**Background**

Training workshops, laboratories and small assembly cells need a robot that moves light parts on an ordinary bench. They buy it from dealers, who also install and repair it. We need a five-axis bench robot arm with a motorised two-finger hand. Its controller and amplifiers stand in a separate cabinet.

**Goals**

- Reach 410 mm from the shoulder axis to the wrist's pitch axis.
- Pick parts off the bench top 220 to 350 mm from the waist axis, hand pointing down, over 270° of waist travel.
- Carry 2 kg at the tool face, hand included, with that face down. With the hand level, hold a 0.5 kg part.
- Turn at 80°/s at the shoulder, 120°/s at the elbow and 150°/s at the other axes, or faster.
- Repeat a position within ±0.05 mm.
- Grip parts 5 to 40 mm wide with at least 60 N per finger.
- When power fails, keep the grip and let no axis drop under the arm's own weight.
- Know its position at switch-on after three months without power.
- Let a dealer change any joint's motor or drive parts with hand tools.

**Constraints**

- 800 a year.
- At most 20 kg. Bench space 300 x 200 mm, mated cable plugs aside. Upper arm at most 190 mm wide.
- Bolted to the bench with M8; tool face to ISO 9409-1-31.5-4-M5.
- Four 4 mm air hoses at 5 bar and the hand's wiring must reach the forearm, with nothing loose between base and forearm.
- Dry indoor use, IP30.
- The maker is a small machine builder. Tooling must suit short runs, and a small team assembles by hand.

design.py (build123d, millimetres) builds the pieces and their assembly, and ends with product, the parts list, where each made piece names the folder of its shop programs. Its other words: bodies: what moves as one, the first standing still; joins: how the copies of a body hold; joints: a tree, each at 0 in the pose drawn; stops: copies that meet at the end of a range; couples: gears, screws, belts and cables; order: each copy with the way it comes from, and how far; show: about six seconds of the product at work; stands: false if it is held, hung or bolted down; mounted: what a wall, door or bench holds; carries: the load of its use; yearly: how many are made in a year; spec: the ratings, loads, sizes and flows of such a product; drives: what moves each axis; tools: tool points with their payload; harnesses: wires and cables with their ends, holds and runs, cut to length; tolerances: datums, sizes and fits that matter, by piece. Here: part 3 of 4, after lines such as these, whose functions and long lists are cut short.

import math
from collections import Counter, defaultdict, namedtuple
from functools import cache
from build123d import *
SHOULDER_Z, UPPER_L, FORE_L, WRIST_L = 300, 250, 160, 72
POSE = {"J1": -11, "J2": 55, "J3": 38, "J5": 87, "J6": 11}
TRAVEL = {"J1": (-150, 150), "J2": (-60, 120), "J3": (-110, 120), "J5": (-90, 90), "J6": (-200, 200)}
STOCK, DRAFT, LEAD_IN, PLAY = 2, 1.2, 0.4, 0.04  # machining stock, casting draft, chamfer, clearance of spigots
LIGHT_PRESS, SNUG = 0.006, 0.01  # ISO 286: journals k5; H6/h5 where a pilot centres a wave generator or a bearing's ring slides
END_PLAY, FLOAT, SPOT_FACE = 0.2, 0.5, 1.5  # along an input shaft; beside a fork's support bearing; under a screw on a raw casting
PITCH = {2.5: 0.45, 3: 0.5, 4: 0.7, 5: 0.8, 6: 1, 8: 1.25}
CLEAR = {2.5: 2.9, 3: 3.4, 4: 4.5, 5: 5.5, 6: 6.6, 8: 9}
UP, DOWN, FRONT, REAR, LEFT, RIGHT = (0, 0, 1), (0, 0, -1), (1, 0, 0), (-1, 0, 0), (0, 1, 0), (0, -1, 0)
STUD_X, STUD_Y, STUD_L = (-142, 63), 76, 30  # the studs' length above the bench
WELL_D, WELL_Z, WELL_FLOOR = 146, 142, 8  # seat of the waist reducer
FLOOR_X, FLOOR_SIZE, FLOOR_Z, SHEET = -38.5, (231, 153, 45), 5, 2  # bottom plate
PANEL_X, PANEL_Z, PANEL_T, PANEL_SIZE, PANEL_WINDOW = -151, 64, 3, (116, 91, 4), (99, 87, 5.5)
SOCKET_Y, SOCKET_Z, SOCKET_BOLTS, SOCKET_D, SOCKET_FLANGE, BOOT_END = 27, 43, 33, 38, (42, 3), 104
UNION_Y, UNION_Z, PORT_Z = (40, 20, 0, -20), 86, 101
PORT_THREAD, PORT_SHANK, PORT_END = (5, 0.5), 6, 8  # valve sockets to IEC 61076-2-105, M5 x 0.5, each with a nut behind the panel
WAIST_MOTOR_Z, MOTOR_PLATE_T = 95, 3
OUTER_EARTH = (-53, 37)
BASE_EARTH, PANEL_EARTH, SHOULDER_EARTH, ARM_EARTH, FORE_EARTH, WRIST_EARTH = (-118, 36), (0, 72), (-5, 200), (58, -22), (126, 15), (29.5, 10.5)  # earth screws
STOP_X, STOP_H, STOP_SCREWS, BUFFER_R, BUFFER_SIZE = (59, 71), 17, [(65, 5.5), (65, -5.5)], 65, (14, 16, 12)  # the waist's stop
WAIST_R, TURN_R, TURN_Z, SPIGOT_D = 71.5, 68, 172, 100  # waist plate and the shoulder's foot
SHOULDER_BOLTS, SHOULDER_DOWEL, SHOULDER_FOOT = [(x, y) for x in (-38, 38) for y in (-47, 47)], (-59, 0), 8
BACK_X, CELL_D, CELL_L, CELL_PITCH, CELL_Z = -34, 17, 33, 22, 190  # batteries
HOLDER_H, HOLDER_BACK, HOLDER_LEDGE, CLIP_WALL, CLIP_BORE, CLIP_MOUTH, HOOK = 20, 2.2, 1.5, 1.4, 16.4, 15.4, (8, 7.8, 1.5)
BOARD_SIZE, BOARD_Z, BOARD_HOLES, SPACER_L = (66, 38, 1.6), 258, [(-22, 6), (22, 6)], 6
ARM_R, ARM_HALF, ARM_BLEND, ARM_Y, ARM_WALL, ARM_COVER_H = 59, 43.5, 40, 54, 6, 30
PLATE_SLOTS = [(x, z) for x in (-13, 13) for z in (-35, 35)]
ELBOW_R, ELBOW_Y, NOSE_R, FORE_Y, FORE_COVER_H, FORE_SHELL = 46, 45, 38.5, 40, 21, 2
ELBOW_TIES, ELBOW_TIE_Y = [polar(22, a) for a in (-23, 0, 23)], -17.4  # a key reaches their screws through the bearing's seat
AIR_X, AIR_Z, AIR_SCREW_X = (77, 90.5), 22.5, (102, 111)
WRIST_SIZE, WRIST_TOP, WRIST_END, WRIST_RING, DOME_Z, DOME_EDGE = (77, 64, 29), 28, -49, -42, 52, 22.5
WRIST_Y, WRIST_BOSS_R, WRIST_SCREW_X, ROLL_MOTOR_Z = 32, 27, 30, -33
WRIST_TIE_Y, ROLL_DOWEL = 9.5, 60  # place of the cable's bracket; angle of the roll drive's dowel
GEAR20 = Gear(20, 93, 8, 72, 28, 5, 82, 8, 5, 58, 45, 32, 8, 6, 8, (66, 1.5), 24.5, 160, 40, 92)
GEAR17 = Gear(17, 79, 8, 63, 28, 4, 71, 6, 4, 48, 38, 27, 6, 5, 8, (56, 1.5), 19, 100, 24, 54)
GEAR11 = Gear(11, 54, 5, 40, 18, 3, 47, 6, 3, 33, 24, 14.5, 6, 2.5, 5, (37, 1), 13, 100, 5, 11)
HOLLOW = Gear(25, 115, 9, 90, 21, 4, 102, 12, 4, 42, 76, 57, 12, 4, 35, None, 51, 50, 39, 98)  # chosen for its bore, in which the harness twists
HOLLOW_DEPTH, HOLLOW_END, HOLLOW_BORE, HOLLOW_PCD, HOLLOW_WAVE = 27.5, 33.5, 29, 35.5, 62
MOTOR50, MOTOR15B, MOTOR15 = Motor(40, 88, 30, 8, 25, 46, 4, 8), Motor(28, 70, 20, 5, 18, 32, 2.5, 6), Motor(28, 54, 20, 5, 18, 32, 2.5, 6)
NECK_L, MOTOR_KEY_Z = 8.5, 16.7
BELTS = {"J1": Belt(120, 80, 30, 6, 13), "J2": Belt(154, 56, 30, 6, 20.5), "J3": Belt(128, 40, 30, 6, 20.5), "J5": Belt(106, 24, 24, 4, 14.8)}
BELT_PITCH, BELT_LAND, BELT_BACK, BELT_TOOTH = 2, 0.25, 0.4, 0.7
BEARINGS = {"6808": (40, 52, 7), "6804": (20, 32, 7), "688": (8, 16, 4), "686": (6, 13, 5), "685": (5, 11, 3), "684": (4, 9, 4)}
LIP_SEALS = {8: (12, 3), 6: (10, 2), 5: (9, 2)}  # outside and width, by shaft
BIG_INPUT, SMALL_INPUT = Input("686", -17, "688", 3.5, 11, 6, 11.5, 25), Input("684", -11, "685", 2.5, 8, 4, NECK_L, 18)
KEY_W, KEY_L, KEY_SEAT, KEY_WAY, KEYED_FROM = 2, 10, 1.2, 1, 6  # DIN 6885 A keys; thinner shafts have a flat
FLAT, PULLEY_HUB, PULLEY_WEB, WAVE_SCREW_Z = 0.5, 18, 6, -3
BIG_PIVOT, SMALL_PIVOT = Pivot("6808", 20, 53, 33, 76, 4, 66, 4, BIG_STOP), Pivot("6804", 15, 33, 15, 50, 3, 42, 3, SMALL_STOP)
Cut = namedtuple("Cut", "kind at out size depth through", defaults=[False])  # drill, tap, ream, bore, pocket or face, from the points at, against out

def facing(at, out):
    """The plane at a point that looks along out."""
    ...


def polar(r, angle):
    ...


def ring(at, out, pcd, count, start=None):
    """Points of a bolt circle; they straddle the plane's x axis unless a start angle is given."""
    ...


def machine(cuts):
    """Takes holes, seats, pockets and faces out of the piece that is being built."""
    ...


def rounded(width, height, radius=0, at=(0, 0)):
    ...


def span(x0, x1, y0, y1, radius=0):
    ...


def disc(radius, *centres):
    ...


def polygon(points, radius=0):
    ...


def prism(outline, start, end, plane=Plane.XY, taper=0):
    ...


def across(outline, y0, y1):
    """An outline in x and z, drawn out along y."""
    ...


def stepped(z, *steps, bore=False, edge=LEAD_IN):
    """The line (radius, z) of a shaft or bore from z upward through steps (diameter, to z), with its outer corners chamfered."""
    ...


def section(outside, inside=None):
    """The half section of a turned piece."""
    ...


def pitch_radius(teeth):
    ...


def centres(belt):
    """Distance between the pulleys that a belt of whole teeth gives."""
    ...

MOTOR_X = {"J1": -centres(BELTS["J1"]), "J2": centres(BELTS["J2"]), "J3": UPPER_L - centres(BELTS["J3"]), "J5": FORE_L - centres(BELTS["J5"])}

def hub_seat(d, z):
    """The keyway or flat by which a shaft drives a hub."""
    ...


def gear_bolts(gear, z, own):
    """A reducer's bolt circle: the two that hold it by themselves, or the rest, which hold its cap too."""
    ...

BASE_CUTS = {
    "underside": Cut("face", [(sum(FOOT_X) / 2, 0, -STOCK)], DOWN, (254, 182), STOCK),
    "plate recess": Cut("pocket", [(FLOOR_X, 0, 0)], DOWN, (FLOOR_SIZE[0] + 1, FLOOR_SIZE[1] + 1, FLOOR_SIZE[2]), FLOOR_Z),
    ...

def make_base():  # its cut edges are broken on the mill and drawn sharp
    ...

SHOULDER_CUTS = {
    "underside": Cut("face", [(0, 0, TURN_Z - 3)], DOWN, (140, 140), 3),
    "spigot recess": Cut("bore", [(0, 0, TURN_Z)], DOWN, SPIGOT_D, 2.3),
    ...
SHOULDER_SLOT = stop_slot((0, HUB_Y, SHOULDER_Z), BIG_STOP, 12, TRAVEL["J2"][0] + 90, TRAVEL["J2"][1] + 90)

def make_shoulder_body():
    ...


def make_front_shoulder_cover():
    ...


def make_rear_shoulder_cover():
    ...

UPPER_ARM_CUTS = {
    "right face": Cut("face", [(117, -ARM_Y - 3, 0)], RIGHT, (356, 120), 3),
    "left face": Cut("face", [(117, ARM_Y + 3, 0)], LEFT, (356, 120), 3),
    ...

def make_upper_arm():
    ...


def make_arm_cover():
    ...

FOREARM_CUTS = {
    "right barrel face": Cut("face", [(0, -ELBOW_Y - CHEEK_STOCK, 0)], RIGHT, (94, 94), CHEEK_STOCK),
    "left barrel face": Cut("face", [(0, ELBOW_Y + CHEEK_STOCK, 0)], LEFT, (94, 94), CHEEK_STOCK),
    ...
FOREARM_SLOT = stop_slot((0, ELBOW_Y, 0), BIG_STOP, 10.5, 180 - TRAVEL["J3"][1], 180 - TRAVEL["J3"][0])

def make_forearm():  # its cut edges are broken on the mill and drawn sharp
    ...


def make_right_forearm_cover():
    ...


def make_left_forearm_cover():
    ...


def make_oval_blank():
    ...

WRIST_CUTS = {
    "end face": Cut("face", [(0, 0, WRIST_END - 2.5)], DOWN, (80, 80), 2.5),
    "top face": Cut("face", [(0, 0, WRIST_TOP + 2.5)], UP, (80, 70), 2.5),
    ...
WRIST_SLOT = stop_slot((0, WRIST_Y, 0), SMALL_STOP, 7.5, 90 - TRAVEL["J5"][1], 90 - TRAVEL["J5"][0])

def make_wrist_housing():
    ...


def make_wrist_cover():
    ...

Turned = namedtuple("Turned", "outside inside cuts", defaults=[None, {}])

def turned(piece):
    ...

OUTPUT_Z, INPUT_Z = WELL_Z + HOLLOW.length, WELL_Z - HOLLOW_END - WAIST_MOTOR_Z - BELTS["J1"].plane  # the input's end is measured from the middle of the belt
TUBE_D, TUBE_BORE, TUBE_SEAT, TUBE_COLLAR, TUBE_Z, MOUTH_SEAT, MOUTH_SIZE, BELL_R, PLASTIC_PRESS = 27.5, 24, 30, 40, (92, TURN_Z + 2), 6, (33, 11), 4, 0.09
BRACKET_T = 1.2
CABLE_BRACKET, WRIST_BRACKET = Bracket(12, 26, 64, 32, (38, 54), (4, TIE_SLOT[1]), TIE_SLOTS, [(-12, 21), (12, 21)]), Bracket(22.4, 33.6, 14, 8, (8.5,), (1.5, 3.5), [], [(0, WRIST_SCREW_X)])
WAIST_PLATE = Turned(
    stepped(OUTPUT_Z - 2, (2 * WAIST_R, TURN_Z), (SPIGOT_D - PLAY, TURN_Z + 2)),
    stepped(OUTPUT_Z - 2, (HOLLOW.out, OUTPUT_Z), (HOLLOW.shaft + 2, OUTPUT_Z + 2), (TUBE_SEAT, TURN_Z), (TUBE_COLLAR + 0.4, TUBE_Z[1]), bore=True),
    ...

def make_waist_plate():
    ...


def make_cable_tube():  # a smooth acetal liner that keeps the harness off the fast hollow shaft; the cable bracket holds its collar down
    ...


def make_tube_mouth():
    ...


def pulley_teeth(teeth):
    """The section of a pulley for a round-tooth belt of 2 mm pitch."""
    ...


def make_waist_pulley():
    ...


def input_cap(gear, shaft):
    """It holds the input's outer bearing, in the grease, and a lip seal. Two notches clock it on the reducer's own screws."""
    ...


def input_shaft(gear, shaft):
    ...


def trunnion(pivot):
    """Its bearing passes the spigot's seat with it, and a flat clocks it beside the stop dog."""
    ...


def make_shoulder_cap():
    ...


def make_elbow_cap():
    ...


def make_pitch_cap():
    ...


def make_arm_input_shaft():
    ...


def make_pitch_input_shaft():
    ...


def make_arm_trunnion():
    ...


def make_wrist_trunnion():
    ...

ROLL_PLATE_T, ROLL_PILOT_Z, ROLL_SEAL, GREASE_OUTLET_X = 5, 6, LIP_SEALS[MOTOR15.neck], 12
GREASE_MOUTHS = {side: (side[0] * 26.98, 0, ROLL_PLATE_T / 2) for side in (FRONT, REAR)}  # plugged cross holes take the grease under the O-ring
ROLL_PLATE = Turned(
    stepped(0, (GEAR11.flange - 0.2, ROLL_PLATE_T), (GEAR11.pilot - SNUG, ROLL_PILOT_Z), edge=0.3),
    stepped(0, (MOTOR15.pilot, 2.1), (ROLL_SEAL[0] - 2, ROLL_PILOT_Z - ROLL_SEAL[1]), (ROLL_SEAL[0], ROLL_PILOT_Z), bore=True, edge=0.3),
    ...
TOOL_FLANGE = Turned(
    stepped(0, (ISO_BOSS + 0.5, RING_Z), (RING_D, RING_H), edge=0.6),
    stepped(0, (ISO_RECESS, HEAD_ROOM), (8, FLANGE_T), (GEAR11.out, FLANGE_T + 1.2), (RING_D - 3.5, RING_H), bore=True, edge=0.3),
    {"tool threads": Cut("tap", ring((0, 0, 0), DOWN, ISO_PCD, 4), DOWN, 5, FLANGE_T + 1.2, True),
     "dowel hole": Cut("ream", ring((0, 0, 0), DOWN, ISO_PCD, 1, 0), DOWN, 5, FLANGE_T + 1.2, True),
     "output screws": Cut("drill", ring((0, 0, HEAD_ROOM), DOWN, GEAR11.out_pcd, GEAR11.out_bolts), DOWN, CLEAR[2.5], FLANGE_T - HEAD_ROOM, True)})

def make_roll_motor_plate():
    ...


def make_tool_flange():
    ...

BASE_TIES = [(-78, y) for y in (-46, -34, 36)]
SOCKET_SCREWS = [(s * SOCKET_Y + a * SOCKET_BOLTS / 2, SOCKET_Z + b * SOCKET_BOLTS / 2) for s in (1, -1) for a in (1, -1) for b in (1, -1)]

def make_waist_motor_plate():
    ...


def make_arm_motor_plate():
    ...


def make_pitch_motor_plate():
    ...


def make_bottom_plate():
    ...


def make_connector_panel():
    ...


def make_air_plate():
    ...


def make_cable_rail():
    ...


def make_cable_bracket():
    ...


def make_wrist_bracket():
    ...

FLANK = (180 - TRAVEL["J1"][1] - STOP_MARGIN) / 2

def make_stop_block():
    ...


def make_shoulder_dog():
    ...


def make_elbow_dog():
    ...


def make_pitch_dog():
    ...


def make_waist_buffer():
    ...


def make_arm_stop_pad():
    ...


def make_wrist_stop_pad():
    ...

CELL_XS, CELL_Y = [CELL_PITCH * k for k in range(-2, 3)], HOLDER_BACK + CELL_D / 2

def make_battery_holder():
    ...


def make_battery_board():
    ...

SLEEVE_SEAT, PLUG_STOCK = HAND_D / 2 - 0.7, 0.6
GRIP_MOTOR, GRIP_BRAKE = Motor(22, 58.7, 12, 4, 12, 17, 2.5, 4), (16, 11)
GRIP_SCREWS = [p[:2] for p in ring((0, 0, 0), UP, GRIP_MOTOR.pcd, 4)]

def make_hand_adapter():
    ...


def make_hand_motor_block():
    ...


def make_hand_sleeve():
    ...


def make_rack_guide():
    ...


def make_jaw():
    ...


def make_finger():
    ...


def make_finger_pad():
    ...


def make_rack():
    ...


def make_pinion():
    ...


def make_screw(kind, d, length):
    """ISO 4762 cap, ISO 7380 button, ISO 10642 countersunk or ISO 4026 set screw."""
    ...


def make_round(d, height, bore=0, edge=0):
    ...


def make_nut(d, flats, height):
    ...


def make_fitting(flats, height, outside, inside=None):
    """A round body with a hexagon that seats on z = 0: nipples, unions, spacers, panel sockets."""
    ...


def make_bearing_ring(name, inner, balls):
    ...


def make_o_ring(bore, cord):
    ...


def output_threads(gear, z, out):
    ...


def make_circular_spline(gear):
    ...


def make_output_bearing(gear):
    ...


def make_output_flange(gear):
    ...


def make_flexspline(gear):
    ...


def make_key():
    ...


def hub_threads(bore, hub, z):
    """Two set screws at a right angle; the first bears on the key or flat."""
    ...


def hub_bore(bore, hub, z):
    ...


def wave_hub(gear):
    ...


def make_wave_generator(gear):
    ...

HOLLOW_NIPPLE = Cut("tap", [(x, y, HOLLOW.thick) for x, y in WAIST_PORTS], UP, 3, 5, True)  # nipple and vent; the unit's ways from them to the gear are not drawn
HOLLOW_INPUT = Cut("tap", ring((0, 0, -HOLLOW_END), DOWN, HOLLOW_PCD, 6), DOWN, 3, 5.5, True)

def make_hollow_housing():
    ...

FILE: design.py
def make_hollow_output():
    g = HOLLOW
    return turned(Turned([((g.out - PLAY) / 2 + r, z) for r, z in ((0, 2.3), (0, 5), (3.5, 8.5), (0, 12), (0, g.length - 0.5), (-0.5, g.length))],
                         stepped(2.3, (g.shaft + 0.9, g.length), bore=True), {"threads": output_threads(g, g.length, UP)}))


def make_hollow_input():
    g = HOLLOW
    return turned(Turned(stepped(-HOLLOW_END, (g.pilot - PLAY, -HOLLOW_DEPTH - 0.3), (g.shaft, -17.9), (HOLLOW_WAVE - 0.4, -14.1), (g.shaft, g.length + 1)), stepped(-HOLLOW_END, (HOLLOW_BORE, g.length + 1), bore=True), {"threads": HOLLOW_INPUT}))


def motor_parts(motor):
    """Where a servo motor's stator and brake end, below its flange."""
    return (-40, -66) if motor is MOTOR50 else (-38, 16 - motor.length)


def motor_socket(motor, power):
    """The mouth of a motor's power or encoder socket; it looks toward the rear."""
    return (-9 if power else 9, 24.2 if power else 22, motor_parts(motor)[1] - (0 if power else 8)) if motor is MOTOR50 else (0, 6 if power else -6, -motor.length)


def motor_threads(motor):
    return Cut("tap", ring((0, 0, 0), UP, motor.pcd, 4), UP, motor.screw, 2 * motor.screw, True)


def motor_outline(motor, corner):
    with BuildSketch() as outline:
        Rectangle(motor.side, motor.side)
        chamfer(outline.vertices(), corner * motor.side)
    return outline.sketch


def make_servo_stator(motor):
    end = motor_parts(motor)[0]
    with BuildPart() as stator:
        add(prism(motor_outline(motor, 0.05), -2 * motor.screw - 1, 0))
        add(prism(motor_outline(motor, 0.2), end, 0))
        add(prism(disc(motor.pilot / 2 - SNUG / 2), 0, 2))
        revolve(section(stepped(end, (motor.shaft + 0.1, end + 5), (motor.side / 2 + 0.6, -8), (motor.neck + 0.1, 2), edge=0)), Axis.Z, mode=Mode.SUBTRACT)
        machine([motor_threads(motor)])
    return stator.part


def make_servo_rotor(motor):
    with BuildPart() as rotor:
        neck = [(motor.neck, NECK_L)] * (motor.neck > motor.shaft)
        revolve(section(stepped(10 - motor.length, (motor.shaft, motor_parts(motor)[0] + 5.1), (motor.side / 2, -8.1), *neck, (motor.shaft, motor.reach), edge=0.15)), Axis.Z)
        if motor.shaft >= KEYED_FROM:
            machine([hub_seat(motor.shaft, MOTOR_KEY_Z)])
        else:
            add(prism(span(motor.shaft / 2 - FLAT, motor.shaft, -4, 4), NECK_L + 0.3, motor.reach), mode=Mode.SUBTRACT)
    return rotor.part


def make_servo_brake(motor):
    (top, end), (x, y, z) = motor_parts(motor), motor_socket(motor, True)
    with BuildPart() as brake:
        add(prism(motor_outline(motor, 0.16), end, top))
        add(prism(disc(motor.shaft / 2 + 0.3), end, top), mode=Mode.SUBTRACT)
        if motor is MOTOR50:
            add(prism(rounded(13, 9.4, 1, (x, y)), z, z + 14))
            machine([Cut("pocket", [(x, y, z)], DOWN, (10.3, 7.3), 6.5)])
    return brake.part


def make_servo_encoder(motor):
    top, (x, y, z) = motor_parts(motor)[1], motor_socket(motor, False)
    with BuildPart() as encoder:
        revolve(section(stepped(-motor.length, (motor.side - 1, top), edge=0.8)), Axis.Z)
        add(prism(disc(motor.shaft / 2 + 0.3), 9 - motor.length, top), mode=Mode.SUBTRACT)
        if motor is MOTOR50:
            add(prism(span(x - 6.5, x + 6.5, 10, y + 3.5, 1), z, top))
        else:
            machine([Cut("pocket", [motor_socket(motor, True)], DOWN, (10.3, 7.3), 6.5)])
        machine([Cut("pocket", [(x, y, z)], DOWN, (10.4, 4.6), 3.5)])
    return encoder.part


def pulley_hub(width, bore):
    return bore, PULLEY_HUB, -6.3 if width > 4 else -4.35


def make_pulley(teeth, width, bore, flanged):
    """A pulley with its set screws in a hub beside the belt. Only a motor's pulley has flanges, so that the belt slides onto the other."""
    face, (half, hub) = width / 2 + 0.4, (4.5, 9) if width > 4 else (3.2, 6.3)
    with BuildPart() as pulley:
        add(prism(pulley_teeth(teeth), -face, half))
        add(prism(disc(PULLEY_HUB / 2), -hub, -face))
        if flanged:
            add([prism(disc(pitch_radius(teeth) + 1.5), s * face, s * half) for s in ((1, -1) if width > 4 else (1,))])
        hub_bore(*pulley_hub(width, bore))
    return pulley.part


def belt_run(belt):
    r1, r2, distance = pitch_radius(belt.driven), pitch_radius(belt.driver), centres(belt)
    a = math.asin((r1 - r2) / distance)
    return r1, r2, distance, a, distance * math.cos(a)

def belt_point(belt, s, h):
    """The point that lies s along a belt, clockwise from the top of the driven pulley, and h outside its pitch line."""
    r1, r2, distance, a, run = belt_run(belt)
    wrap = r2 * (math.pi - 2 * a)
    if s < run:
        return (r1 + h) * math.sin(a) + s * math.cos(a), (r1 + h) * math.cos(a) - s * math.sin(a)
    if s < run + wrap:
        t = math.pi / 2 - a - (s - run) / r2
        return distance + (r2 + h) * math.cos(t), (r2 + h) * math.sin(t)
    if (s := s - run - wrap) < run:
        return distance + (r2 + h) * math.sin(a) - s * math.cos(a), -(r2 + h) * math.cos(a) - s * math.sin(a)
    t = a - math.pi / 2 - (s - run) / r1
    return (r1 + h) * math.cos(t), (r1 + h) * math.sin(t)


def belt_phases(belt):
    """The angles at which the driven and the driving pulley take the belt's teeth."""
    r1, r2, _, a, run = belt_run(belt)
    return 90 - math.degrees(a - BELT_PITCH / 2 / r1), 90 - math.degrees(a + (BELT_PITCH / 2 - run) % BELT_PITCH / r2)


def make_belt(belt):
    r1, r2, distance, _, run = belt_run(belt)
    tooth = [(-0.6, -BELT_LAND + 0.02), (-0.3, -BELT_LAND - BELT_TOOTH), (0.3, -BELT_LAND - BELT_TOOTH), (0.6, -BELT_LAND + 0.02)]
    (x1, y1), (x2, y2) = belt_point(belt, 0, BELT_BACK), belt_point(belt, run, BELT_BACK)
    with BuildPart() as loop:
        with BuildSketch():
            with BuildLine():
                Line((x1, y1), (x2, y2))
                ThreePointArc((x2, y2), (distance + r2 + BELT_BACK, 0), (x2, -y2))
                Line((x2, -y2), (x1, -y1))
                ThreePointArc((x1, -y1), (-r1 - BELT_BACK, 0), (x1, y1))
            make_face()
            add(polygon([belt_point(belt, (k + 0.5) * BELT_PITCH + u, h) for k in range(belt.teeth) for u, h in tooth]), mode=Mode.SUBTRACT)
        extrude(amount=belt.width)
    return loop.part


def connector_nose(key, grow):
    """A plug's insert with its master key and a second one, whose angle tells the two connectors apart."""
    return disc(15.5 + grow) + disc(1.3 + grow, polar(15.8, 90), polar(15.8, 90 + key))


def make_receptacle(pins, key):
    side, thick = SOCKET_FLANGE
    with BuildPart() as receptacle:
        add(prism(rounded(side, side, 4.5), -PANEL_T - thick, -PANEL_T))
        revolve(section(stepped(-12, (SOCKET_D - 4, -PANEL_T - 1), (SOCKET_D, 16))), Axis.Z)
        add(prism(connector_nose(key, 0.1), 6, 16), mode=Mode.SUBTRACT)
        add(prism(disc(0.7, *pins), -14, -12))
        with GridLocations(SOCKET_BOLTS, SOCKET_BOLTS, 2, 2):
            Hole(CLEAR[3] / 2)
    return receptacle.part


def make_machine_plug(key):
    """Coupling ring, fluted shell, saddle clamp with its two screws, and the cable's boot."""
    with BuildPart() as plug:
        revolve(section(stepped(2, (46, 26), (38, 40), (36, 54), (37, 68), (24, 82), (21, BOOT_END), edge=1)), Axis.Z)
        add(prism(disc(SOCKET_D / 2), 2, 16), mode=Mode.SUBTRACT)
        add(prism(connector_nose(key, 0), 6.5, 16))
        add([prism(disc(1.6, *[polar(r, a) for a in range(0, 360, 30)]), low, high) for r, low, high in ((19.8, 28, 40), (19.4, 54, 68))], mode=Mode.SUBTRACT)
        add(prism(rounded(10, 40, 2), 70, 80))
        add([prism(disc(r, (y, 75)), -8, end, Plane.YZ) for y in (-16, 16) for r, end in ((2.8, 0), (1.5, 11))])
    return plug.part


def make_hand_plug():
    return turned(Turned(stepped(3, (10, 12), (9, 28), (7, 36)), None, {"thread": Cut("tap", [(0, 0, 3)], DOWN, 8, 5, True)}))


def make_tie_mount():
    with BuildPart() as mount:
        extrude(span(-4, 12, -4, 4, 1.5), amount=1.5)
        add(prism(span(4, 12, -2.5, 2.5), 0, 5))
        add(prism(span(5.8, 10.2, -5, 5), 1.5, 3.5), mode=Mode.SUBTRACT)
        Hole(1.6)
    return mount.part


GRIP_THREADS = Cut("tap", [(*p, 0) for p in GRIP_SCREWS], UP, GRIP_MOTOR.screw, 4, True)
GRIP_TAGS = (0, 14, 4 - GRIP_MOTOR.length)  # two for the motor, two for its brake


def make_grip_motor():
    m = GRIP_MOTOR
    with BuildPart() as motor:
        revolve(section(stepped(-m.length - GRIP_BRAKE[1], (GRIP_BRAKE[0], -m.length), (m.side - 0.1, -26.7), (m.side, 0), (m.pilot - PLAY, 2))), Axis.Z)
        revolve(section(stepped(-10, (12.2, -6), (m.shaft + 0.1, 2), edge=0)), Axis.Z, mode=Mode.SUBTRACT)
        add([across(rounded(1.5, 0.5, 0, (x, GRIP_TAGS[2])), 0, GRIP_TAGS[1]) for x in (-4.5, -1.5, 1.5, 4.5)])
        machine([GRIP_THREADS])
    return motor.part


def make_grip_shaft():
    m = GRIP_MOTOR
    return turned(Turned(stepped(-9.9, (12, -6.1), (m.shaft, m.reach), edge=0.3), None, {"flat": Cut("pocket", [(m.shaft / 2, 0, m.reach)], FRONT, (m.shaft, 16), FLAT)}))


# ================================================================ the list of pieces
PIECES, MAKERS = {}, {}
PAINT, PLASTIC, BLACK = "#dcd8c6 paint", "#dcd8c6 plastic", "#1b1b1d anodised"
CASTING, ALLOY, STEEL, PLATE, RUBBER = "aluminium A356", "aluminium 6061-T6", "steel C45", "steel DC01", "rubber NBR"  # the castings are A356-T6, heat treated by the foundry before machining


def threads(cuts):
    return [{"male": False, "d": c.size, "pitch": PITCH[c.size], "from": list(p), "to": list(Vector(p) - Vector(c.out) * c.depth)} for c in cuts if c.kind == "tap" for p in c.at]


def thread(male, d, pitch, start, end):
    return {"male": male, "d": d, "pitch": pitch, "from": [0, 0, start], "to": [0, 0, end]}


def made(name, maker, material, finish, **facts):
    PIECES[name], MAKERS[name] = {"folder": name.lower().replace(" ", "_"), "material": material, "finish": finish, **facts}, maker


def bought(name, sold_as, maker, *sizes, **facts):
    PIECES[name], MAKERS[name] = {"bought": sold_as, **facts}, lambda: maker(*sizes)


made("Base", make_base, CASTING, PAINT)
made("Shoulder body", make_shoulder_body, CASTING, "aluminium")
made("Upper arm", make_upper_arm, CASTING, PAINT)
made("Forearm", make_forearm, CASTING, PAINT)
made("Wrist housing", make_wrist_housing, CASTING, PAINT)
made("Front shoulder cover", make_front_shoulder_cover, "ABS", PLASTIC)
made("Rear shoulder cover", make_rear_shoulder_cover, "ABS", PLASTIC)
made("Arm cover", make_arm_cover, "ABS", PLASTIC)
made("Right forearm cover", make_right_forearm_cover, "ABS", PLASTIC)
made("Left forearm cover", make_left_forearm_cover, "ABS", PLASTIC)
made("Wrist cover", make_wrist_cover, "ABS", PLASTIC)
made("Oval blank", make_oval_blank, "TPE", PLASTIC)
made("Battery holder", make_battery_holder, "ABS", "black plastic", flexible=True)  # its thin clips spring round the cells
made("Battery board", make_battery_board, "FR4", "green")
made("Waist plate", make_waist_plate, ALLOY, "aluminium")
made("Waist pulley", make_waist_pulley, "aluminium 6063-T6", "aluminium")
made("Cable tube", make_cable_tube, "acetal (POM)", "white plastic")
made("Tube mouth", make_tube_mouth, "acetal (POM)", "white plastic")
made("Stop block", make_stop_block, STEEL, "blackened steel")
made("Shoulder dog", make_shoulder_dog, STEEL, "blackened steel")
made("Elbow dog", make_elbow_dog, STEEL, "blackened steel")
made("Pitch dog", make_pitch_dog, STEEL, "blackened steel")
made("Waist buffer", make_waist_buffer, RUBBER, "black rubber")
made("Arm stop pad", make_arm_stop_pad, RUBBER, "black rubber")
made("Wrist stop pad", make_wrist_stop_pad, RUBBER, "black rubber")
made("Shoulder cap", make_shoulder_cap, ALLOY, "aluminium")
made("Elbow cap", make_elbow_cap, ALLOY, "aluminium")
made("Pitch cap", make_pitch_cap, ALLOY, "aluminium")
made("Arm input shaft", make_arm_input_shaft, STEEL, "blackened steel")
made("Pitch input shaft", make_pitch_input_shaft, STEEL, "blackened steel")
made("Arm trunnion", make_arm_trunnion, ALLOY, "aluminium")
made("Wrist trunnion", make_wrist_trunnion, ALLOY, "aluminium")
made("Roll motor plate", make_roll_motor_plate, ALLOY, "aluminium")
made("Tool flange", make_tool_flange, "stainless steel 303", "stainless steel")
made("Waist motor plate", make_waist_motor_plate, PLATE, "zinc steel")
made("Arm motor plate", make_arm_motor_plate, PLATE, "zinc steel")
made("Pitch motor plate", make_pitch_motor_plate, PLATE, "zinc steel")
made("Bottom plate", make_bottom_plate, PLATE, "zinc steel")
made("Connector panel", make_connector_panel, PLATE, "#bdb8a6 paint")
made("Air plate", make_air_plate, PLATE, "zinc steel")
made("Cable bracket", make_cable_bracket, PLATE, "zinc steel")
made("Wrist bracket", make_wrist_bracket, PLATE, "zinc steel")
made("Hand adapter", make_hand_adapter, ALLOY, BLACK)
made("Hand sleeve", make_hand_sleeve, "aluminium 6063-T6", BLACK)
made("Hand motor block", make_hand_motor_block, ALLOY, BLACK)
made("Rack guide", make_rack_guide, ALLOY, BLACK)
made("Rack", make_rack, STEEL, "blackened steel")
made("Pinion", make_pinion, STEEL, "blackened steel")
made("Jaw", make_jaw, ALLOY, BLACK)
made("Finger", make_finger, STEEL, "blackened steel")
made("Finger pad", make_finger_pad, RUBBER, "black rubber")
made("Cable rail", make_cable_rail, PLATE, "zinc steel")

for gear, grams in ((GEAR20, (450, 195, 200, 22, 95)), (GEAR17, (335, 170, 145, 17, 70)), (GEAR11, (90, 45, 39, 6, 17))):
    unit, n = f"strain wave reducer, housed cup unit {gear.size} with crossed roller bearing, {gear.ratio} to 1, {gear.rated} N m", gear.size
    bought(f"Circular spline {n}", unit, make_circular_spline, gear, material="alloy steel", finish="grey steel", grams=grams[0])
    bought(f"Output bearing {n}", unit, make_output_bearing, gear, material="bearing steel", finish="ground steel", grams=grams[1])
    bought(f"Output flange {n}", unit, make_output_flange, gear, material="bearing steel", finish="bright steel", grams=grams[2], threads=threads([output_threads(gear, -gear.length, DOWN)]))
    bought(f"Flexspline {n}", unit, make_flexspline, gear, material="alloy steel", finish="bright steel", grams=grams[3])
    bought(f"Wave generator {n}", unit, make_wave_generator, gear, material="bearing steel", finish="bright steel", grams=grams[4], threads=threads(hub_threads(*wave_hub(gear))))
    bought(f"Cap seal {n}", "ORING {}x{}".format(*gear.seal), make_o_ring, *gear.seal, material="rubber NBR")
unit = f"strain wave reducer, hollow unit {HOLLOW.size} with output pilot, {HOLLOW.ratio} to 1, {HOLLOW.rated} N m, bore {HOLLOW_BORE}, low-drag input (light-contact sealed bearings, 0.03 N m at most, no shaft lips), grease ports on the flange"
bought("Waist reducer housing", unit, make_hollow_housing, material="alloy steel", finish="grey steel", grams=1428, threads=threads([HOLLOW_NIPPLE]))
bought("Waist reducer output", unit, make_hollow_output, material="bearing steel", finish="bright steel", grams=420, threads=threads([output_threads(HOLLOW, HOLLOW.length, UP)]))
bought("Waist reducer input", unit, make_hollow_input, material="alloy steel", finish="bright steel", grams=200, threads=threads([HOLLOW_INPUT]))
for name, motor, unit, grams in (("Arm", MOTOR50, "AC servo motor 50 W, 0.16 N m, 3000 rpm rated and 4500 at most, tapped flange, keyed shaft, 24 V spring brake, absolute encoder", (280, 90, 50, 190)),
                                 ("Pitch", MOTOR15B, "AC servo motor 15 W, 0.048 N m, 3000 rpm rated and 4500 at most, tapped flange, 24 V spring brake, absolute encoder", (120, 35, 20, 70)),
                                 ("Roll", MOTOR15, "AC servo motor 15 W, 0.048 N m, 3000 rpm rated and 4500 at most, tapped flange, absolute encoder", (120, 33, 20))):
    bought(f"{name} motor stator", unit, make_servo_stator, motor, material="steel", finish="black paint", grams=grams[0], threads=threads([motor_threads(motor)]))
    bought(f"{name} motor rotor", unit, make_servo_rotor, motor, material="steel", finish="bright steel", grams=grams[1])
    bought(f"{name} motor encoder", unit, make_servo_encoder, motor, material="PBT", finish="#8c1c18 plastic", grams=grams[2])
    if grams[3:]:
        bought(f"{name} motor brake", unit, make_servo_brake, motor, material="steel", finish="dark grey paint", grams=grams[3])
PULLEYS = {"Shoulder pulley": (BELTS["J2"].driven, BELTS["J2"].width, BIG_INPUT.seat, False), "Elbow pulley": (BELTS["J3"].driven, BELTS["J3"].width, BIG_INPUT.seat, False),
           "Pitch pulley": (BELTS["J5"].driven, BELTS["J5"].width, SMALL_INPUT.seat, False), "Motor pulley": (BELTS["J1"].driver, BELTS["J1"].width, MOTOR50.shaft, True),
           "Pitch motor pulley": (BELTS["J5"].driver, BELTS["J5"].width, MOTOR15B.shaft, True)}
for (name, (teeth, width, bore, flanged)), grams in zip(PULLEYS.items(), (23, 13, 4, 9, 4)):
    bought(name, f"timing pulley GT2, {teeth} teeth, {width} mm belt, {'flanged' if flanged else 'no flanges'}, hub with two set screws, bore {bore} H7{' with keyway' * (bore >= KEYED_FROM)}",
           make_pulley, teeth, width, bore, flanged, material="aluminium 6061", finish="aluminium", grams=grams, threads=threads(hub_threads(*pulley_hub(width, bore))))
bought("Key", f"parallel key DIN6885 A {KEY_W} x {KEY_W} x {KEY_L}, steel C45", make_key, material="steel", finish="bright steel", grams=0.3)
for name, belt in zip(("Waist belt", "Shoulder belt", "Elbow belt", "Pitch belt"), BELTS.values()):
    bought(name, f"timing belt round-tooth 2 mm, {belt.width} wide, endless, {BELT_PITCH * belt.teeth} long, {belt.teeth} teeth", make_belt, belt, material="rubber", finish="black rubber", grams=2, flexible=True)
SPECIAL_BEARINGS = {"6808": ("sealed", 17), "688": ("open", 1.6), "685": ("open", 0.6)}  # the open ones run in their reducer's grease
for name, sizes in BEARINGS.items():  # cages and seals are not drawn
    unit, facts = f"BEARING {name}", {}
    if name in SPECIAL_BEARINGS:
        kind, grams = SPECIAL_BEARINGS[name]
        unit, facts = "{} ball bearing {}, {} x {} x {}".format(kind, name, *sizes), {"material": "bearing steel", "finish": "ground steel", "grams": grams}
    for side in ("inner", "outer"):
        bought(f"Bearing {name} {side}", unit, make_bearing_ring, name, side == "inner", name in SPECIAL_BEARINGS, **facts)
for bore, (outside, width) in LIP_SEALS.items():
    bought(f"Lip seal {bore}", f"rotary shaft seal {bore} x {outside} x {width}, springless type G, nbr", make_round, outside, width, bore, material="rubber NBR", finish="black rubber", grams=round(0.05 * bore, 2))
# The screws of reducers, motors, pulleys, stops and the hand go in with medium thread locker, which is not listed as a join
SCREW_NAMES = {"ISO4762": "Screw", "ISO7380": "Button screw", "ISO10642": "Countersunk screw", "ISO4026": "Set screw"}
for kind, d, lengths in (("ISO4762", 2.5, [6, 8]), ("ISO4762", 3, [8, 10, 14, 16]), ("ISO4762", 4, [8, 10, 12, 14, 18]), ("ISO4762", 5, [14, 16, 20]), ("ISO4762", 6, [14]),
                         ("ISO7380", 3, [4, 5, 6, 8, 10, 16]), ("ISO7380", 4, [10]), ("ISO7380", 5, [14]), ("ISO10642", 3, [8]), ("ISO4026", 2.5, [4]), ("ISO4026", 3, [4])):
    for length in lengths:
        bought(f"{SCREW_NAMES[kind]} M{d}x{length}", f"{kind} M{d}x{length}", make_screw, kind, d, length, finish="zinc steel" if d == 2.5 or (kind, d) == ("ISO7380", 4) else "blackened steel")
for d, length in ((3, 6), (3, 8), (5, 10)):
    bought(f"Dowel {d}x{length}", f"ISO2338 {d}x{length}", make_round, d, length, 0, 0.3)  # m6, drawn at its nominal size
WASHERS, TOOTHED = {3: (7, 0.5, 3.2), 4: (9, 0.8, 4.3), 8: (16, 1.6, 8.4)}, {3: (6, 0.4, 3.2), 4: (8, 0.5, 4.3)}
for d, sizes in WASHERS.items():
    bought(f"Washer M{d}", f"ISO7089 M{d}", make_round, *sizes)
for d, sizes in TOOTHED.items():  # drawn pressed flat
    bought(f"Toothed washer M{d}", f"serrated lock washer DIN6798 A {sizes[2]}", make_round, *sizes, material="spring steel", finish="zinc steel")
bought("Vent washer", "NYLON M3", make_round, *WASHERS[3])
bought("Anchor stud", f"stud DIN835 M8 x {STUD_L}, steel 8.8, with a further 16 mm end that screws into the bench", turned, Turned(stepped(-STUD_L, (8, 0), edge=1)),
       material="steel", finish="zinc steel", grams=15, threads=[thread(True, 8, PITCH[8], 0, -22)])  # the bench and the end in it are not drawn
bought("Anchor nut", "ISO4032 M8", make_nut, 8, 13, 6.8)
bought("Grease nipple", "grease nipple M3, straight", make_fitting, 5, 2, (-3.5, (3, 0), (2.6, 3.5), (4, 6)), (-3.5, (1, 5)), material="brass", finish="nickel", grams=0.7, threads=[thread(True, 3, 0.5, 0, -3.5)])
CONTACTS = [(4 * x, 4 * y) for y in range(-3, 4) for x in range(-3, 4) if math.hypot(x, y) < 3.3]
CONNECTOR_KEYS = {"Power": 110, "Signal": 250}  # degrees from the master key to the second
for name, key in CONNECTOR_KEYS.items():
    bought(f"{name} receptacle", f"circular connector, 37 contacts, 250 V 5 A, second keyway at {key} degrees, receptacle with a flange for behind the panel", make_receptacle, CONTACTS, key,
           material="zinc", finish="#3a362c paint", grams=70, threads=[thread(True, SOCKET_D, 1.5, 1, 16)])
    bought(f"{name} plug", f"circular cable plug, 37 contacts, second key at {key} degrees, with coupling ring, saddle clamp and boot", make_machine_plug, key,
           material="zinc", finish="#3a362c paint", grams=130, threads=[thread(False, SOCKET_D, 1.5, 2, 16)])
bought("Air union", "push-in bulkhead union M8x1, 4 mm tube, 10 bar", make_fitting, 12, 4, (-14, (6.5, -11), (8, 0), (10.5, 18), (8, 23)), (-14, (4.2, -4), (2.5, 10), (4.2, 23)), material="brass", finish="blackened steel", grams=12, threads=[thread(True, 8, 1, 0, -11)])
bought("Valve socket", "circular connector M5x0.5, 3 pins, panel, front mount, 60 V, 1 A, with dust cap", make_fitting, 8, 3, (-PORT_END, (4, -PORT_SHANK), (PORT_THREAD[0], 0), (7, 8), (5.5, 12)),
       material="brass", finish="black plastic", grams=3, threads=[thread(True, *PORT_THREAD, 0, -PORT_SHANK)])
bought("Valve socket nut", "panel nut M5x0.5, 7 across flats", make_nut, PORT_THREAD[0], 7, 2, material="brass", finish="nickel", grams=0.4, threads=[thread(False, *PORT_THREAD, 0, 2)])
bought("Panel nut", "panel nut M8x1, 11 across flats", make_nut, 8, 11, 3, material="brass", finish="nickel", grams=1.3, threads=[thread(False, 8, 1, 0, 3)])
bought("Hand socket", "circular connector M8, 8 pins, panel, 30 V, 1.5 A", make_fitting, 11, 2.5, (-7, (8, 8)), material="brass", finish="nickel", grams=6, threads=[thread(True, 8, 1, 0, -7), thread(True, 8, 1, 3, 8)])
bought("Hand plug", "circular cable plug M8, 8 pins, straight, 30 V, 1.5 A", make_hand_plug, material="PA6", finish="grey plastic", grams=8, threads=[thread(False, 8, 1, 3, 8)])
bought("Tie mount", "screw-down cable tie mount M3", make_tie_mount, material="PA6", finish="white plastic", grams=0.3)
bought("Board spacer", "hexagon standoff M3 x 6, male and female", make_fitting, 5.5, SPACER_L, (-6, (3, 0.5)), (1, (3, SPACER_L)), material="brass", finish="nickel", grams=1.3, threads=[thread(True, 3, 0.5, 0, -6), thread(False, 3, 0.5, SPACER_L, 1)])
bought("Backup cell", "lithium thionyl chloride cell ER17330, 3.6 V, with lead and plug", make_round, CELL_D, CELL_L, 0, 0.6, material="steel", finish="#6a3d9a plastic", grams=13)
unit = "brushed gear motor with a 22 mm planetary head, 12 V, 0.45 A, 28 rpm, 0.7 N m, 24 V spring brake"  # catalogue sizes and mounting; the can is drawn plain
bought("Grip motor", unit, make_grip_motor, material="steel", finish="zinc steel", grams=115, threads=threads([GRIP_THREADS]))
bought("Grip motor shaft", unit, make_grip_shaft, material="steel", finish="bright steel", grams=5)


# ================================================================ putting it together
GROUND, OVER = Pos(0, 0, 0), Rot(180, 0, 0)
SHOULDER = GROUND * Rot(0, 0, POSE["J1"])
UPPER = SHOULDER * Pos(0, 0, SHOULDER_Z) * Rot(0, POSE["J2"] - 90, 0)
FORE = UPPER * Pos(UPPER_L, 0, 0) * Rot(0, POSE["J3"], 0)
WRIST = FORE * Pos(FORE_L, 0, 0) * Rot(0, POSE["J5"] - 90, 0)
HAND = WRIST * Pos(0, 0, -WRIST_L) * Rot(0, 0, POSE["J6"])
PLACES, BODIES, ORDER, JOINS, JOINTS, COUPLES, DRIVES, MOTORS, EARTHS = defaultdict(list), defaultdict(list), [], [], [], [], [], {}, {}


def point(frame, *p):
    return [round(v, 3) for v in (frame * Pos(*p)).position]


def way(frame, v=UP):
    return [round(c, 6) for c in (frame * Pos(*v)).position - frame.position]


def on(frame, at, out):
    return frame * facing(at, out).location


def copy(piece, body, place):
    PLACES[piece].append(place)
    BODIES[body].append(f"{piece}-{len(PLACES[piece])}")
    return BODIES[body][-1]


def step(names, frame, side=UP, travel=120):
    ORDER.append({"put": list(names), "from": way(frame, side), "travel": travel})
    return names


def fit(piece, body, place, side=UP, travel=120, **joins):
    """One copy, brought in from a side of its own frame and joined to the copies named."""
    name = step([copy(piece, body, place)], place, side, travel)[0]
    JOINS.extend([name, other, how] for how, other in joins.items())
    return name


def fit_all(piece, body, places, side=UP, travel=120):
    return step([copy(piece, body, place) for place in places], places[0], side, travel)


def screws(piece, body, frame, cut, grip=0, washer=None):
    """A screw at each hole of a cut, its head grip above the holes' mouths."""
    places = [on(frame, p, cut.out) * Pos(0, 0, grip) for p in cut.at]
    if washer:
        fit_all(f"Washer M{cut.size}", body, places)
    return fit_all(piece, body, [place * Pos(0, 0, washer or 0) for place in places])


def group(name, start, frame, side=UP, travel=150):
    """The steps from start on are done on the bench, and what they build is put in as one."""
    ORDER[start:] = [{"group": name, "steps": ORDER[start:]}]
    step([f"@{name}"], frame, side, travel)


def hinge(name, carrier, body, frame, axis=UP, limits=None):
    JOINTS.append({"name": name, "type": "hinge", "on": carrier, "moves": body, "at": point(frame, 0, 0, 0), "axis": way(frame, axis), **({"range": list(limits)} if limits else {})})


def axis(name, carrier, body, frame, direction):
    hinge(name, carrier, body, frame, direction, [limit - POSE[name] for limit in TRAVEL[name]])


def bearing(name, place, inner_body, outer_body, side=UP):
    return step([copy(f"Bearing {name} inner", inner_body, place), copy(f"Bearing {name} outer", outer_body, place)], place, side)


def fit_hub(piece, body, place, hub, side=UP, key=None):
    """A pulley or wave generator with its two set screws; key is the place of its key on the shaft's axis."""
    bore, keyed = hub[0], hub[0] >= KEYED_FROM
    if keyed:
        fit("Key", body, key * Plane((bore / 2 - KEY_SEAT, 0, 0), UP, FRONT).location, travel=15)
    name = fit(piece, body, place, side)
    for cut, rise in zip(hub_threads(*hub), (KEY_W - KEY_SEAT if keyed else -FLAT, 0)):
        fit(f"Set screw M{cut.size}x4", body, on(place, (0, 0, hub[2]), cut.out) * Pos(0, 0, bore / 2 + rise + 4), travel=22)
    return name


def grease(body, nipple, vent):
    """Old grease leaves by the vent, whose screw is taken out for greasing."""
    fit("Grease nipple", body, nipple)
    fit("Vent washer", body, vent)
    fit("Button screw M3x4", body, vent * Pos(0, 0, WASHERS[3][1]))


def servo(joint, name, motor, link, case, rotor, gear, stage, speed, efficiency=0.7):
    """A motor with its brake and encoder, and what it gives at its joint; the amplifier keeps the peak within the reducer's."""
    parts = {part: copy(f"{name} motor {part}", link, case) for part in ("stator", "encoder", "brake") if f"{name} motor {part}" in PIECES}
    parts["rotor"] = copy(f"{name} motor rotor", f"{joint} rotor", rotor)
    step(parts.values(), case, DOWN)
    hinge(f"{joint} rotor", link, f"{joint} rotor", case)
    rated = (0.16 if motor is MOTOR50 else 0.048) * gear.ratio * stage * efficiency
    DRIVES.append({"joint": joint, "by": [parts["stator"], parts["rotor"]], "rated": round(rated - 0.05, 1), "peak": min(int(3 * rated), gear.peak), "speed": speed, "brake": "brake" in parts})
    MOTORS[joint] = (motor, case, parts)


def belt_drive(joint, name, motor, link, frame, plate, pulley, sockets, gear, speed, efficiency=0.7):
    """On the bench: a motor on its plate, with its pulley. The frame stands on the motor's flange, its x away from the joint."""
    belt, thick = BELTS[joint], MOTOR_PLATE_T if motor is MOTOR50 else SHEET
    rotor = frame * Rot(0, 0, belt_phases(belt)[1])
    servo(joint, name, motor, link, frame * Rot(0, 0, sockets), rotor, gear, belt.driven / belt.driver, speed, efficiency)
    fit(plate[0], link, frame * Rot(0, 0, plate[1]))
    screws("Screw M4x10" if motor is MOTOR50 else "Screw M2.5x6", link, frame, motor_threads(motor), thick)
    place, side = (rotor * Pos(0, 0, belt.plane) * OVER, DOWN) if joint == "J1" else (rotor * Pos(0, 0, belt.plane), UP)
    return fit_hub(pulley, f"{joint} rotor", place, pulley_hub(belt.width, motor.shaft), side, rotor * Pos(0, 0, MOTOR_KEY_Z))


def lay_belt(joint, piece, link, frame, driver, driven):
    belt = copy(piece, link, frame * Pos(0, 0, BELTS[joint].plane - BELTS[joint].width / 2))
    ORDER.append({"put": [belt], "in_place": "wound"})  # with the motor slid in, it is hooked on the motor's pulley and slid sideways onto the other; a spring balance then pulls the motor out
    COUPLES.append({"follows": f"{joint} rotor", "drive": f"{joint} input", "between": [driver, driven], "belt": belt})


def padded_hub(piece, body, frame, slot, pad):
    hub = fit(piece, body, frame)
    JOINS.extend([name, hub, "glue"] for name in fit_all(pad, body, [frame * place * Pos(0, 0, -slot.stop.pad_h) for place in slot.pads]))
    return hub


def reducer(gear, case_body, case, output_body, output, side=UP):
    return step([copy(f"{part} {gear.size}", body, place) for part, body, place in
                 (("Circular spline", case_body, case), ("Output bearing", case_body, case), ("Output flange", output_body, output), ("Flexspline", output_body, output))], case, side)


def fork_joint(joint, name, fork_body, fork, hub_body, hub, y, gear, shaft, pivot, sense, own_bolts, cap_bolts):
    """Reducer, input shaft, cap and pulley on the right of a fork; trunnion and stop dog on its left. Both frames stand on the joint's axis."""
    big, spin, stop, belt = pivot is BIG_PIVOT, f"{joint} input", pivot.stop, BELTS[joint]
    case, output, left = on(fork, (0, -y, 0), RIGHT), on(hub, (0, -y, 0), RIGHT), on(fork, (0, y, 0), LEFT) * Rot(0, 0, 90 - 90 * stop.side)
    cup = reducer(gear, fork_body, case, hub_body, output)[3]
    fit_all(own_bolts, fork_body, [case * Pos(at) for at in gear_bolts(gear, gear.thick, True)])
    screws(f"Screw M{gear.out_screw}x{14 if big else 8}", hub_body, output, output_threads(gear, -gear.length, DOWN), 7 if big else 4)
    start = len(ORDER)
    journal = fit("Arm trunnion" if big else "Wrist trunnion", fork_body, left)
    JOINS.append([bearing(pivot.bearing, left * Pos(0, 0, -pivot.depth), fork_body, hub_body, DOWN)[0], journal, "press"])
    group(f"{joint} trunnion", start, left)
    dog_place = on(fork, (stop.side * stop.radius, y, 0), RIGHT)
    fit(f"{name} dog", fork_body, dog_place, DOWN)
    fit_all("Button screw M5x14" if big else "Screw M3x10", fork_body, [on(dog_place, at, DOWN) for at in ring((0, 0, -stop.plate[2]), DOWN, stop.pitch, 2)])
    screws("Screw M4x10" if big else "Screw M3x8", fork_body, left, trunnion(pivot).cuts["screw holes"])
    start, rotor = len(ORDER), case * Rot(0, 0, belt_phases(belt)[0] + 180 * (joint != "J2"))
    keys = {hub: rotor * Pos(0, 0, cut.at[0][2]) for hub, cut in input_shaft(gear, shaft).cuts.items()}
    spindle = fit("Arm input shaft" if big else "Pitch input shaft", spin, rotor)
    wave = fit_hub(f"Wave generator {gear.size}", spin, rotor, wave_hub(gear), DOWN, keys["wave generator"])
    near = bearing(shaft.inner, case * Pos(0, 0, shaft.inner_z), spin, hub_body, DOWN)
    far = bearing(shaft.outer, case * Pos(0, 0, shaft.outer_z), spin, fork_body)
    JOINS.extend([[near[0], spindle, "press"], [far[0], spindle, "press"]])  # the js5 journals grip by the bores' minus tolerance and are drawn at their nominal size
    group(f"{joint} input shaft", start, case)
    fit(f"Cap seal {gear.size}", fork_body, case * Pos(0, 0, gear.thick - 0.4 * gear.seal[1]))
    start, holes = len(ORDER), input_cap(gear, shaft).cuts
    cap = fit(f"{name} cap", fork_body, case)
    fit(f"Lip seal {gear.shaft}", fork_body, case * Pos(0, 0, shaft.cap - LIP_SEALS[gear.shaft][1]), press=cap)
    group(f"{joint} cap", start, case)
    screws(cap_bolts, fork_body, case, holes["screw holes"])
    pulley = fit_hub(f"{name} pulley", spin, rotor * Pos(0, 0, belt.plane), pulley_hub(belt.width, shaft.seat), UP, keys["pulley"])
    grease(fork_body, *[case * Pos(at) for at in holes["nipple and vent"].at])
    hinge(spin, fork_body, spin, case)
    COUPLES.append({"follows": spin, "drive": joint, "ratio": sense * gear.ratio, "between": [wave, cup], "unit": True})
    return pulley


def tie_mount(body, place, *path):
    mount = fit("Tie mount", body, place)
    if path:
        ORDER[-1] = {"put": [mount], "path": [way(place, move) for move in path]}
    fit("Button screw M3x5", body, place * Pos(0, 0, 1.5))
    return mount, place


def earth_screw(name, piece, size, body, place):
    """A screw and toothed washer for one ring terminal, whose wire leaves along the place's x."""
    fit(f"Toothed washer M{size}", body, place, travel=30)
    EARTHS[name] = fit(piece, body, place * Pos(0, 0, TOOTHED[size][1]), travel=30), size, place


def sleeve_screws(spots):
    for side in (LEFT, RIGHT):
        fit_all("Screw M2.5x6", "hand", [on(HAND, (x, side[1] * SLEEVE_SEAT, z), side) for x, z in spots])


def through_panel(piece, body, places, thick, nut="Panel nut"):
    names = fit_all(piece, body, places)
    fit_all(nut, body, [place * Pos(0, 0, -thick) * OVER for place in places], travel=20)
    return names


# base and waist
BASE = fit("Base", "base", GROUND)
start, seat = len(ORDER), GROUND * Pos(0, 0, WELL_Z)
block = fit("Stop block", "base", seat * Rot(0, 0, 180))
for s in (1, -1):
    fit("Waist buffer", "base", on(seat * Rot(0, 0, 180 + s * FLANK), (BUFFER_R, -s * BUFFER_SIZE[2] / 2, STOP_H - BUFFER_SIZE[1] / 2), (0, s, 0)), travel=30, glue=block)
group("waist stop", start, GROUND)
fit_all("Screw M5x16", "base", [on(seat, (-x, y, SPOT_FACE - WELL_FLOOR), DOWN) for x, y in STOP_SCREWS], travel=150)
start, rotor = len(ORDER), seat * Rot(0, 0, 180 + belt_phases(BELTS["J1"])[0])
_, waist_output, waist_input = step([copy("Waist reducer housing", "base", seat), copy("Waist reducer output", "shoulder", SHOULDER * Pos(0, 0, WELL_Z)),
                                     copy("Waist reducer input", "J1 input", rotor)], seat)
grease("base", *[on(seat, at, UP) for at in HOLLOW_NIPPLE.at])
driven = fit("Waist pulley", "J1 input", rotor * Pos(0, 0, WAIST_MOTOR_Z + BELTS["J1"].plane - WELL_Z), DOWN)
screws("Screw M3x10", "J1 input", rotor, HOLLOW_INPUT, PULLEY_WEB)
group("waist reducer", start, GROUND)
screws("Screw M4x18", "base", GROUND, BASE_CUTS["gear screws"], HOLLOW.thick)
axis("J1", "base", "shoulder", seat, UP)
hinge("J1 input", "base", "J1 input", seat)
COUPLES.append({"follows": "J1 input", "drive": "J1", "ratio": -HOLLOW.ratio, "between": [waist_input, waist_output], "unit": True})
start = len(ORDER)
driver = belt_drive("J1", "Arm", MOTOR50, "base", GROUND * Pos(MOTOR_X["J1"], 0, WAIST_MOTOR_Z) * Rot(0, 0, 180), ("Waist motor plate", 180), "Motor pulley", -90, HOLLOW, 180, 0.5)  # the big gear runs at a quarter of its rated load, where it loses much
group("waist motor", start, GROUND, DOWN)
screws("Screw M4x10", "base", GROUND, BASE_CUTS["motor plate screws"], MOTOR_PLATE_T, 0.8)
lay_belt("J1", "Waist belt", "base", GROUND * Pos(0, 0, WAIST_MOTOR_Z) * Rot(0, 0, 180), driver, driven)
start = len(ORDER)
waist_plate = fit("Waist plate", "shoulder", SHOULDER)
tube = fit("Cable tube", "shoulder", SHOULDER, press=waist_plate)
fit("Stop block", "shoulder", SHOULDER * Pos(0, 0, OUTPUT_Z - 2 - STOP_H), DOWN)
screws("Screw M5x16", "shoulder", SHOULDER, WAIST_PLATE.cuts["stop screw seats"], -5.3)
fit("Dowel 5x10", "shoulder", SHOULDER * Pos(*SHOULDER_DOWEL, TURN_Z - 6), press=waist_plate)
group("waist plate", start, GROUND)
screws("Screw M4x12", "shoulder", SHOULDER, WAIST_PLATE.cuts["counterbores"], -4.5)
fit("Tube mouth", "shoulder", on(SHOULDER, (0, 0, TUBE_Z[0] + MOUTH_SEAT), DOWN), press=tube)
SHOULDER_BRACKET_PLACE = SHOULDER * Pos(0, 0, TURN_Z + 2)
shoulder_bracket = fit("Cable bracket", "shoulder", SHOULDER_BRACKET_PLACE)

screws("Button screw M3x6", "shoulder", SHOULDER, WAIST_PLATE.cuts["bracket screws"], BRACKET_T)

# shoulder, elbow and wrist pitch
padded_hub("Shoulder body", "shoulder", SHOULDER, SHOULDER_SLOT, "Arm stop pad")
fit_all("Screw M5x16", "shoulder", [SHOULDER * Pos(x, y, TURN_Z + SHOULDER_FOOT) for x, y in SHOULDER_BOLTS])
fit("Upper arm", "upper arm", UPPER, FRONT, 160)
axis("J2", "shoulder", "upper arm", UPPER, LEFT)
pulleys = {"J2": fork_joint("J2", "Shoulder", "upper arm", UPPER, "shoulder", SHOULDER * Pos(0, 0, SHOULDER_Z), ARM_Y, GEAR20, BIG_INPUT, BIG_PIVOT, -1, "Screw M5x16", "Screw M5x20")}
start = len(ORDER)
padded_hub("Forearm", "forearm", FORE, FOREARM_SLOT, "Arm stop pad")
ELBOW_MOUNTS = [tie_mount("forearm", on(FORE, (x, ELBOW_TIE_Y, z), LEFT), (0, 0, 25), (-26, 0, 0), (0, 0, 80)) for x, z in ELBOW_TIES]
group("forearm", start, FORE, FRONT)
axis("J3", "upper arm", "forearm", FORE, LEFT)
pulleys["J3"] = fork_joint("J3", "Elbow", "upper arm", UPPER * Pos(UPPER_L, 0, 0), "forearm", FORE, ARM_Y, GEAR17, BIG_INPUT, BIG_PIVOT, 1, "Screw M4x14", "Screw M4x18")
start = len(ORDER)
wrist_housing = padded_hub("Wrist housing", "wrist", WRIST, WRIST_SLOT, "Wrist stop pad")
fit("Dowel 3x8", "wrist", WRIST * Pos(WRIST_CUTS["dowel hole"].at[0]) * Pos(0, 0, -4.5), DOWN, press=wrist_housing)
group("wrist", start, FORE, FRONT)
axis("J5", "forearm", "wrist", WRIST, LEFT)
pulleys["J5"] = fork_joint("J5", "Pitch", "forearm", FORE * Pos(FORE_L, 0, 0), "wrist", WRIST, FORE_Y, GEAR11, SMALL_INPUT, SMALL_PIVOT, 1, "Screw M3x10", "Screw M3x14")
for joint, name, gear, x, turn, speed in (("J2", "Shoulder", GEAR20, 0, 0, 90), ("J3", "Elbow", GEAR17, UPPER_L, 180, 135)):
    start, seat = len(ORDER), on(UPPER, (MOTOR_X[joint], -ARM_Y, 0), RIGHT)
    driver = belt_drive(joint, "Arm", MOTOR50, "upper arm", seat * Rot(0, 0, turn), ("Arm motor plate", 0), "Motor pulley", turn, gear, speed)
    group(f"{name.lower()} motor", start, seat)
    screws("Screw M4x10", "upper arm", seat, Cut("tap", [(*p, 0) for p in PLATE_SLOTS], UP, 4, 0), MOTOR_PLATE_T, 0.8)
    lay_belt(joint, f"{name} belt", "upper arm", on(UPPER, (x, -ARM_Y, 0), RIGHT) * Rot(0, 0, turn), driver, pulleys[joint])

# tool roll: motor, plate and reducer are screwed together on the bench, and a dowel clocks them in the wrist
start, seat, case = len(ORDER), on(WRIST, (0, 0, ROLL_MOTOR_Z), DOWN), WRIST * Pos(0, 0, ROLL_MOTOR_Z - ROLL_PLATE_T - GEAR11.thick)
roll_plate = fit("Roll motor plate", "wrist", seat)
fit(f"Lip seal {MOTOR15.neck}", "wrist", seat * Pos(0, 0, ROLL_PILOT_Z - ROLL_SEAL[1]), press=roll_plate)
for side, at in GREASE_MOUTHS.items():
    fit("Set screw M3x4", "wrist", on(seat, at, side) * Pos(0, 0, -1), travel=20, glue=roll_plate)  # set in thread sealant
servo("J6", "Roll", MOTOR15, "wrist", seat * Rot(0, 0, 90), seat, GEAR11, 1, 210)
screws("Screw M2.5x6", "wrist", seat, ROLL_PLATE.cuts["counterbores"], -3.7)
wave = fit_hub("Wave generator 11", "J6 rotor", case, wave_hub(GEAR11), DOWN)
first = len(ORDER)
cup = reducer(GEAR11, "wrist", case, "hand", case * Rot(0, 0, POSE["J6"]))[3]
fit("Cap seal 11", "wrist", case * Pos(0, 0, GEAR11.thick - 0.4 * GEAR11.seal[1]))
group("roll reducer", first, WRIST, DOWN)
screws("Screw M3x10", "wrist", seat, ROLL_PLATE.cuts["gear threads"], GEAR11.thick)
group("roll drive", start, WRIST, DOWN)
screws("Screw M3x16", "wrist", WRIST, WRIST_CUTS["roll gear screws"], ROLL_PLATE_T + GEAR11.thick)
grease("wrist", *[WRIST * Pos(x, y, z + 10) for x, y, z in WRIST_CUTS["nipple and vent"].at])
FLANGE = fit("Tool flange", "hand", HAND, DOWN)
screws("Screw M2.5x6", "hand", HAND, TOOL_FLANGE.cuts["output screws"])
axis("J6", "wrist", "hand", case, UP)
COUPLES.append({"follows": "J6 rotor", "drive": "J6", "ratio": GEAR11.ratio, "between": [wave, cup], "unit": True})

# what holds and ends the harness
earth_screw("base earth", "Screw M4x8", 4, "base", on(GROUND, BASE_CUTS["earth screw"].at[0], DOWN) * Rot(0, 0, 90))
earth_screw("shoulder earth", "Screw M4x8", 4, "shoulder", on(SHOULDER, SHOULDER_CUTS["earth screw"].at[0], FRONT) * Rot(0, 0, 90))
earth_screw("arm earth", "Screw M4x8", 4, "upper arm", on(UPPER, UPPER_ARM_CUTS["earth screw"].at[0], LEFT))
earth_screw("forearm earth", "Button screw M3x6", 3, "forearm", on(FORE, FOREARM_CUTS["earth screw"].at[0], LEFT) * Rot(0, 0, 175))
earth_screw("wrist earth", "Button screw M3x6", 3, "wrist", WRIST * Pos(*WRIST_EARTH, WRIST_TOP) * Rot(0, 0, 165))
BASE_MOUNTS = [tie_mount("base", on(GROUND, (*at, WAIST_MOTOR_Z), DOWN)) for at in BASE_TIES]
RAIL = fit("Cable rail", "upper arm", on(UPPER, (0, ARM_Y, 0), LEFT))
screws("Button screw M3x6", "upper arm", UPPER, UPPER_ARM_CUTS["rail screws"], SHEET)
FORE_MOUNTS = [tie_mount("forearm", on(FORE, at, LEFT) * Rot(0, 0, 180)) for at in FOREARM_CUTS["tie mounts"].at]
WRIST_BRACKET_PLACE = WRIST * Plane((0, WRIST_TIE_Y, WRIST_TOP + BRACKET_T), RIGHT, DOWN).location
wrist_bracket = fit("Wrist bracket", "wrist", WRIST_BRACKET_PLACE, DOWN)
fit_all("Button screw M3x6", "wrist", [on(WRIST_BRACKET_PLACE, (*p, 0), DOWN) for p in WRIST_BRACKET.holes])
AIR_OUTLETS = []
for s, name in ((1, "upper air outlets"), (-1, "lower air outlets")):
    start, seat = len(ORDER), on(FORE, (0, FORE_Y, s * AIR_Z), LEFT)
    fit("Air plate", "forearm", seat)
    AIR_OUTLETS += through_panel("Air union", "forearm", [seat * Pos(x, 0, 0) * OVER for x in AIR_X], SHEET)
    group(name, start, seat)
    fit_all("Button screw M3x8", "forearm", [seat * Pos(x, 0, SHEET) for x in AIR_SCREW_X])
seat = SHOULDER * Pos(BACK_X, 0, CELL_Z) * Rot(0, 0, 90)
holder = fit("Battery holder", "shoulder", seat * Pos(0, 0, -HOLDER_LEDGE), LEFT)
screws("Countersunk screw M3x8", "shoulder", SHOULDER, SHOULDER_CUTS["holder screws"], HOLDER_BACK - 0.04)
CELLS = [fit("Backup cell", "shoulder", seat * Pos(x, CELL_Y, 0), LEFT, clamp=holder) for x in CELL_XS]
screws("Board spacer", "shoulder", SHOULDER, SHOULDER_CUTS["board spacers"])
BOARD_PLACE = SHOULDER * Plane((BACK_X - SPACER_L, 0, BOARD_Z), RIGHT, REAR).location
BOARD = fit("Battery board", "shoulder", BOARD_PLACE)
screws("Button screw M3x6", "shoulder", SHOULDER, SHOULDER_CUTS["board spacers"], SPACER_L + BOARD_SIZE[2])
start, PANEL = len(ORDER), GROUND * Plane((PANEL_X - PANEL_T, 0, 0), RIGHT, REAR).location
fit("Connector panel", "base", PANEL * Pos(0, 0, -PANEL_T))
SOCKET_PLACES = {name: PANEL * Pos(s * SOCKET_Y, SOCKET_Z, 0) for name, s in zip(CONNECTOR_KEYS, (1, -1))}
RECEPTACLES = {name: fit(f"{name} receptacle", "base", place, DOWN) for name, place in SOCKET_PLACES.items()}
fit_all("Button screw M3x6", "base", [PANEL * Pos(x, y, -PANEL_T - SOCKET_FLANGE[1]) * OVER for x, y in SOCKET_SCREWS])
earth_screw("panel earth", "Button screw M3x4", 3, "base", PANEL * Pos(*PANEL_EARTH, -PANEL_T) * OVER)
AIR_INLETS = through_panel("Air union", "base", [PANEL * Pos(-y, UNION_Z, 0) for y in UNION_Y], PANEL_T)
VALVE_SOCKETS = through_panel("Valve socket", "base", [PANEL * Pos(-y, PORT_Z, 0) for y in UNION_Y], PANEL_T, "Valve socket nut")
PANEL_READY = BODIES["base"][-1]
group("connector panel", start, PANEL)
screws("Button screw M3x8", "base", GROUND, BASE_CUTS["panel screws"], PANEL_T)
fit("Toothed washer M4", "base", on(GROUND, (PANEL_X - PANEL_T, *OUTER_EARTH), REAR))  # the installer's earth lead goes between these two washers
screws("Button screw M4x10", "base", GROUND, BASE_CUTS["outer earth"], PANEL_T + TOOTHED[4][1], WASHERS[4][1])

# the pitch motor fills the bay through which the elbow's ties are closed
start, seat = len(ORDER), on(FORE, (MOTOR_X["J5"], -FORE_Y, 0), RIGHT)
driver = belt_drive("J5", "Pitch", MOTOR15B, "forearm", seat * Rot(0, 0, 180), ("Pitch motor plate", 180), "Pitch motor pulley", 0, GEAR11, 180)
group("pitch motor", start, seat)
screws("Screw M3x8", "forearm", FORE, FOREARM_CUTS["motor plate screws"], SHEET, 0.5)
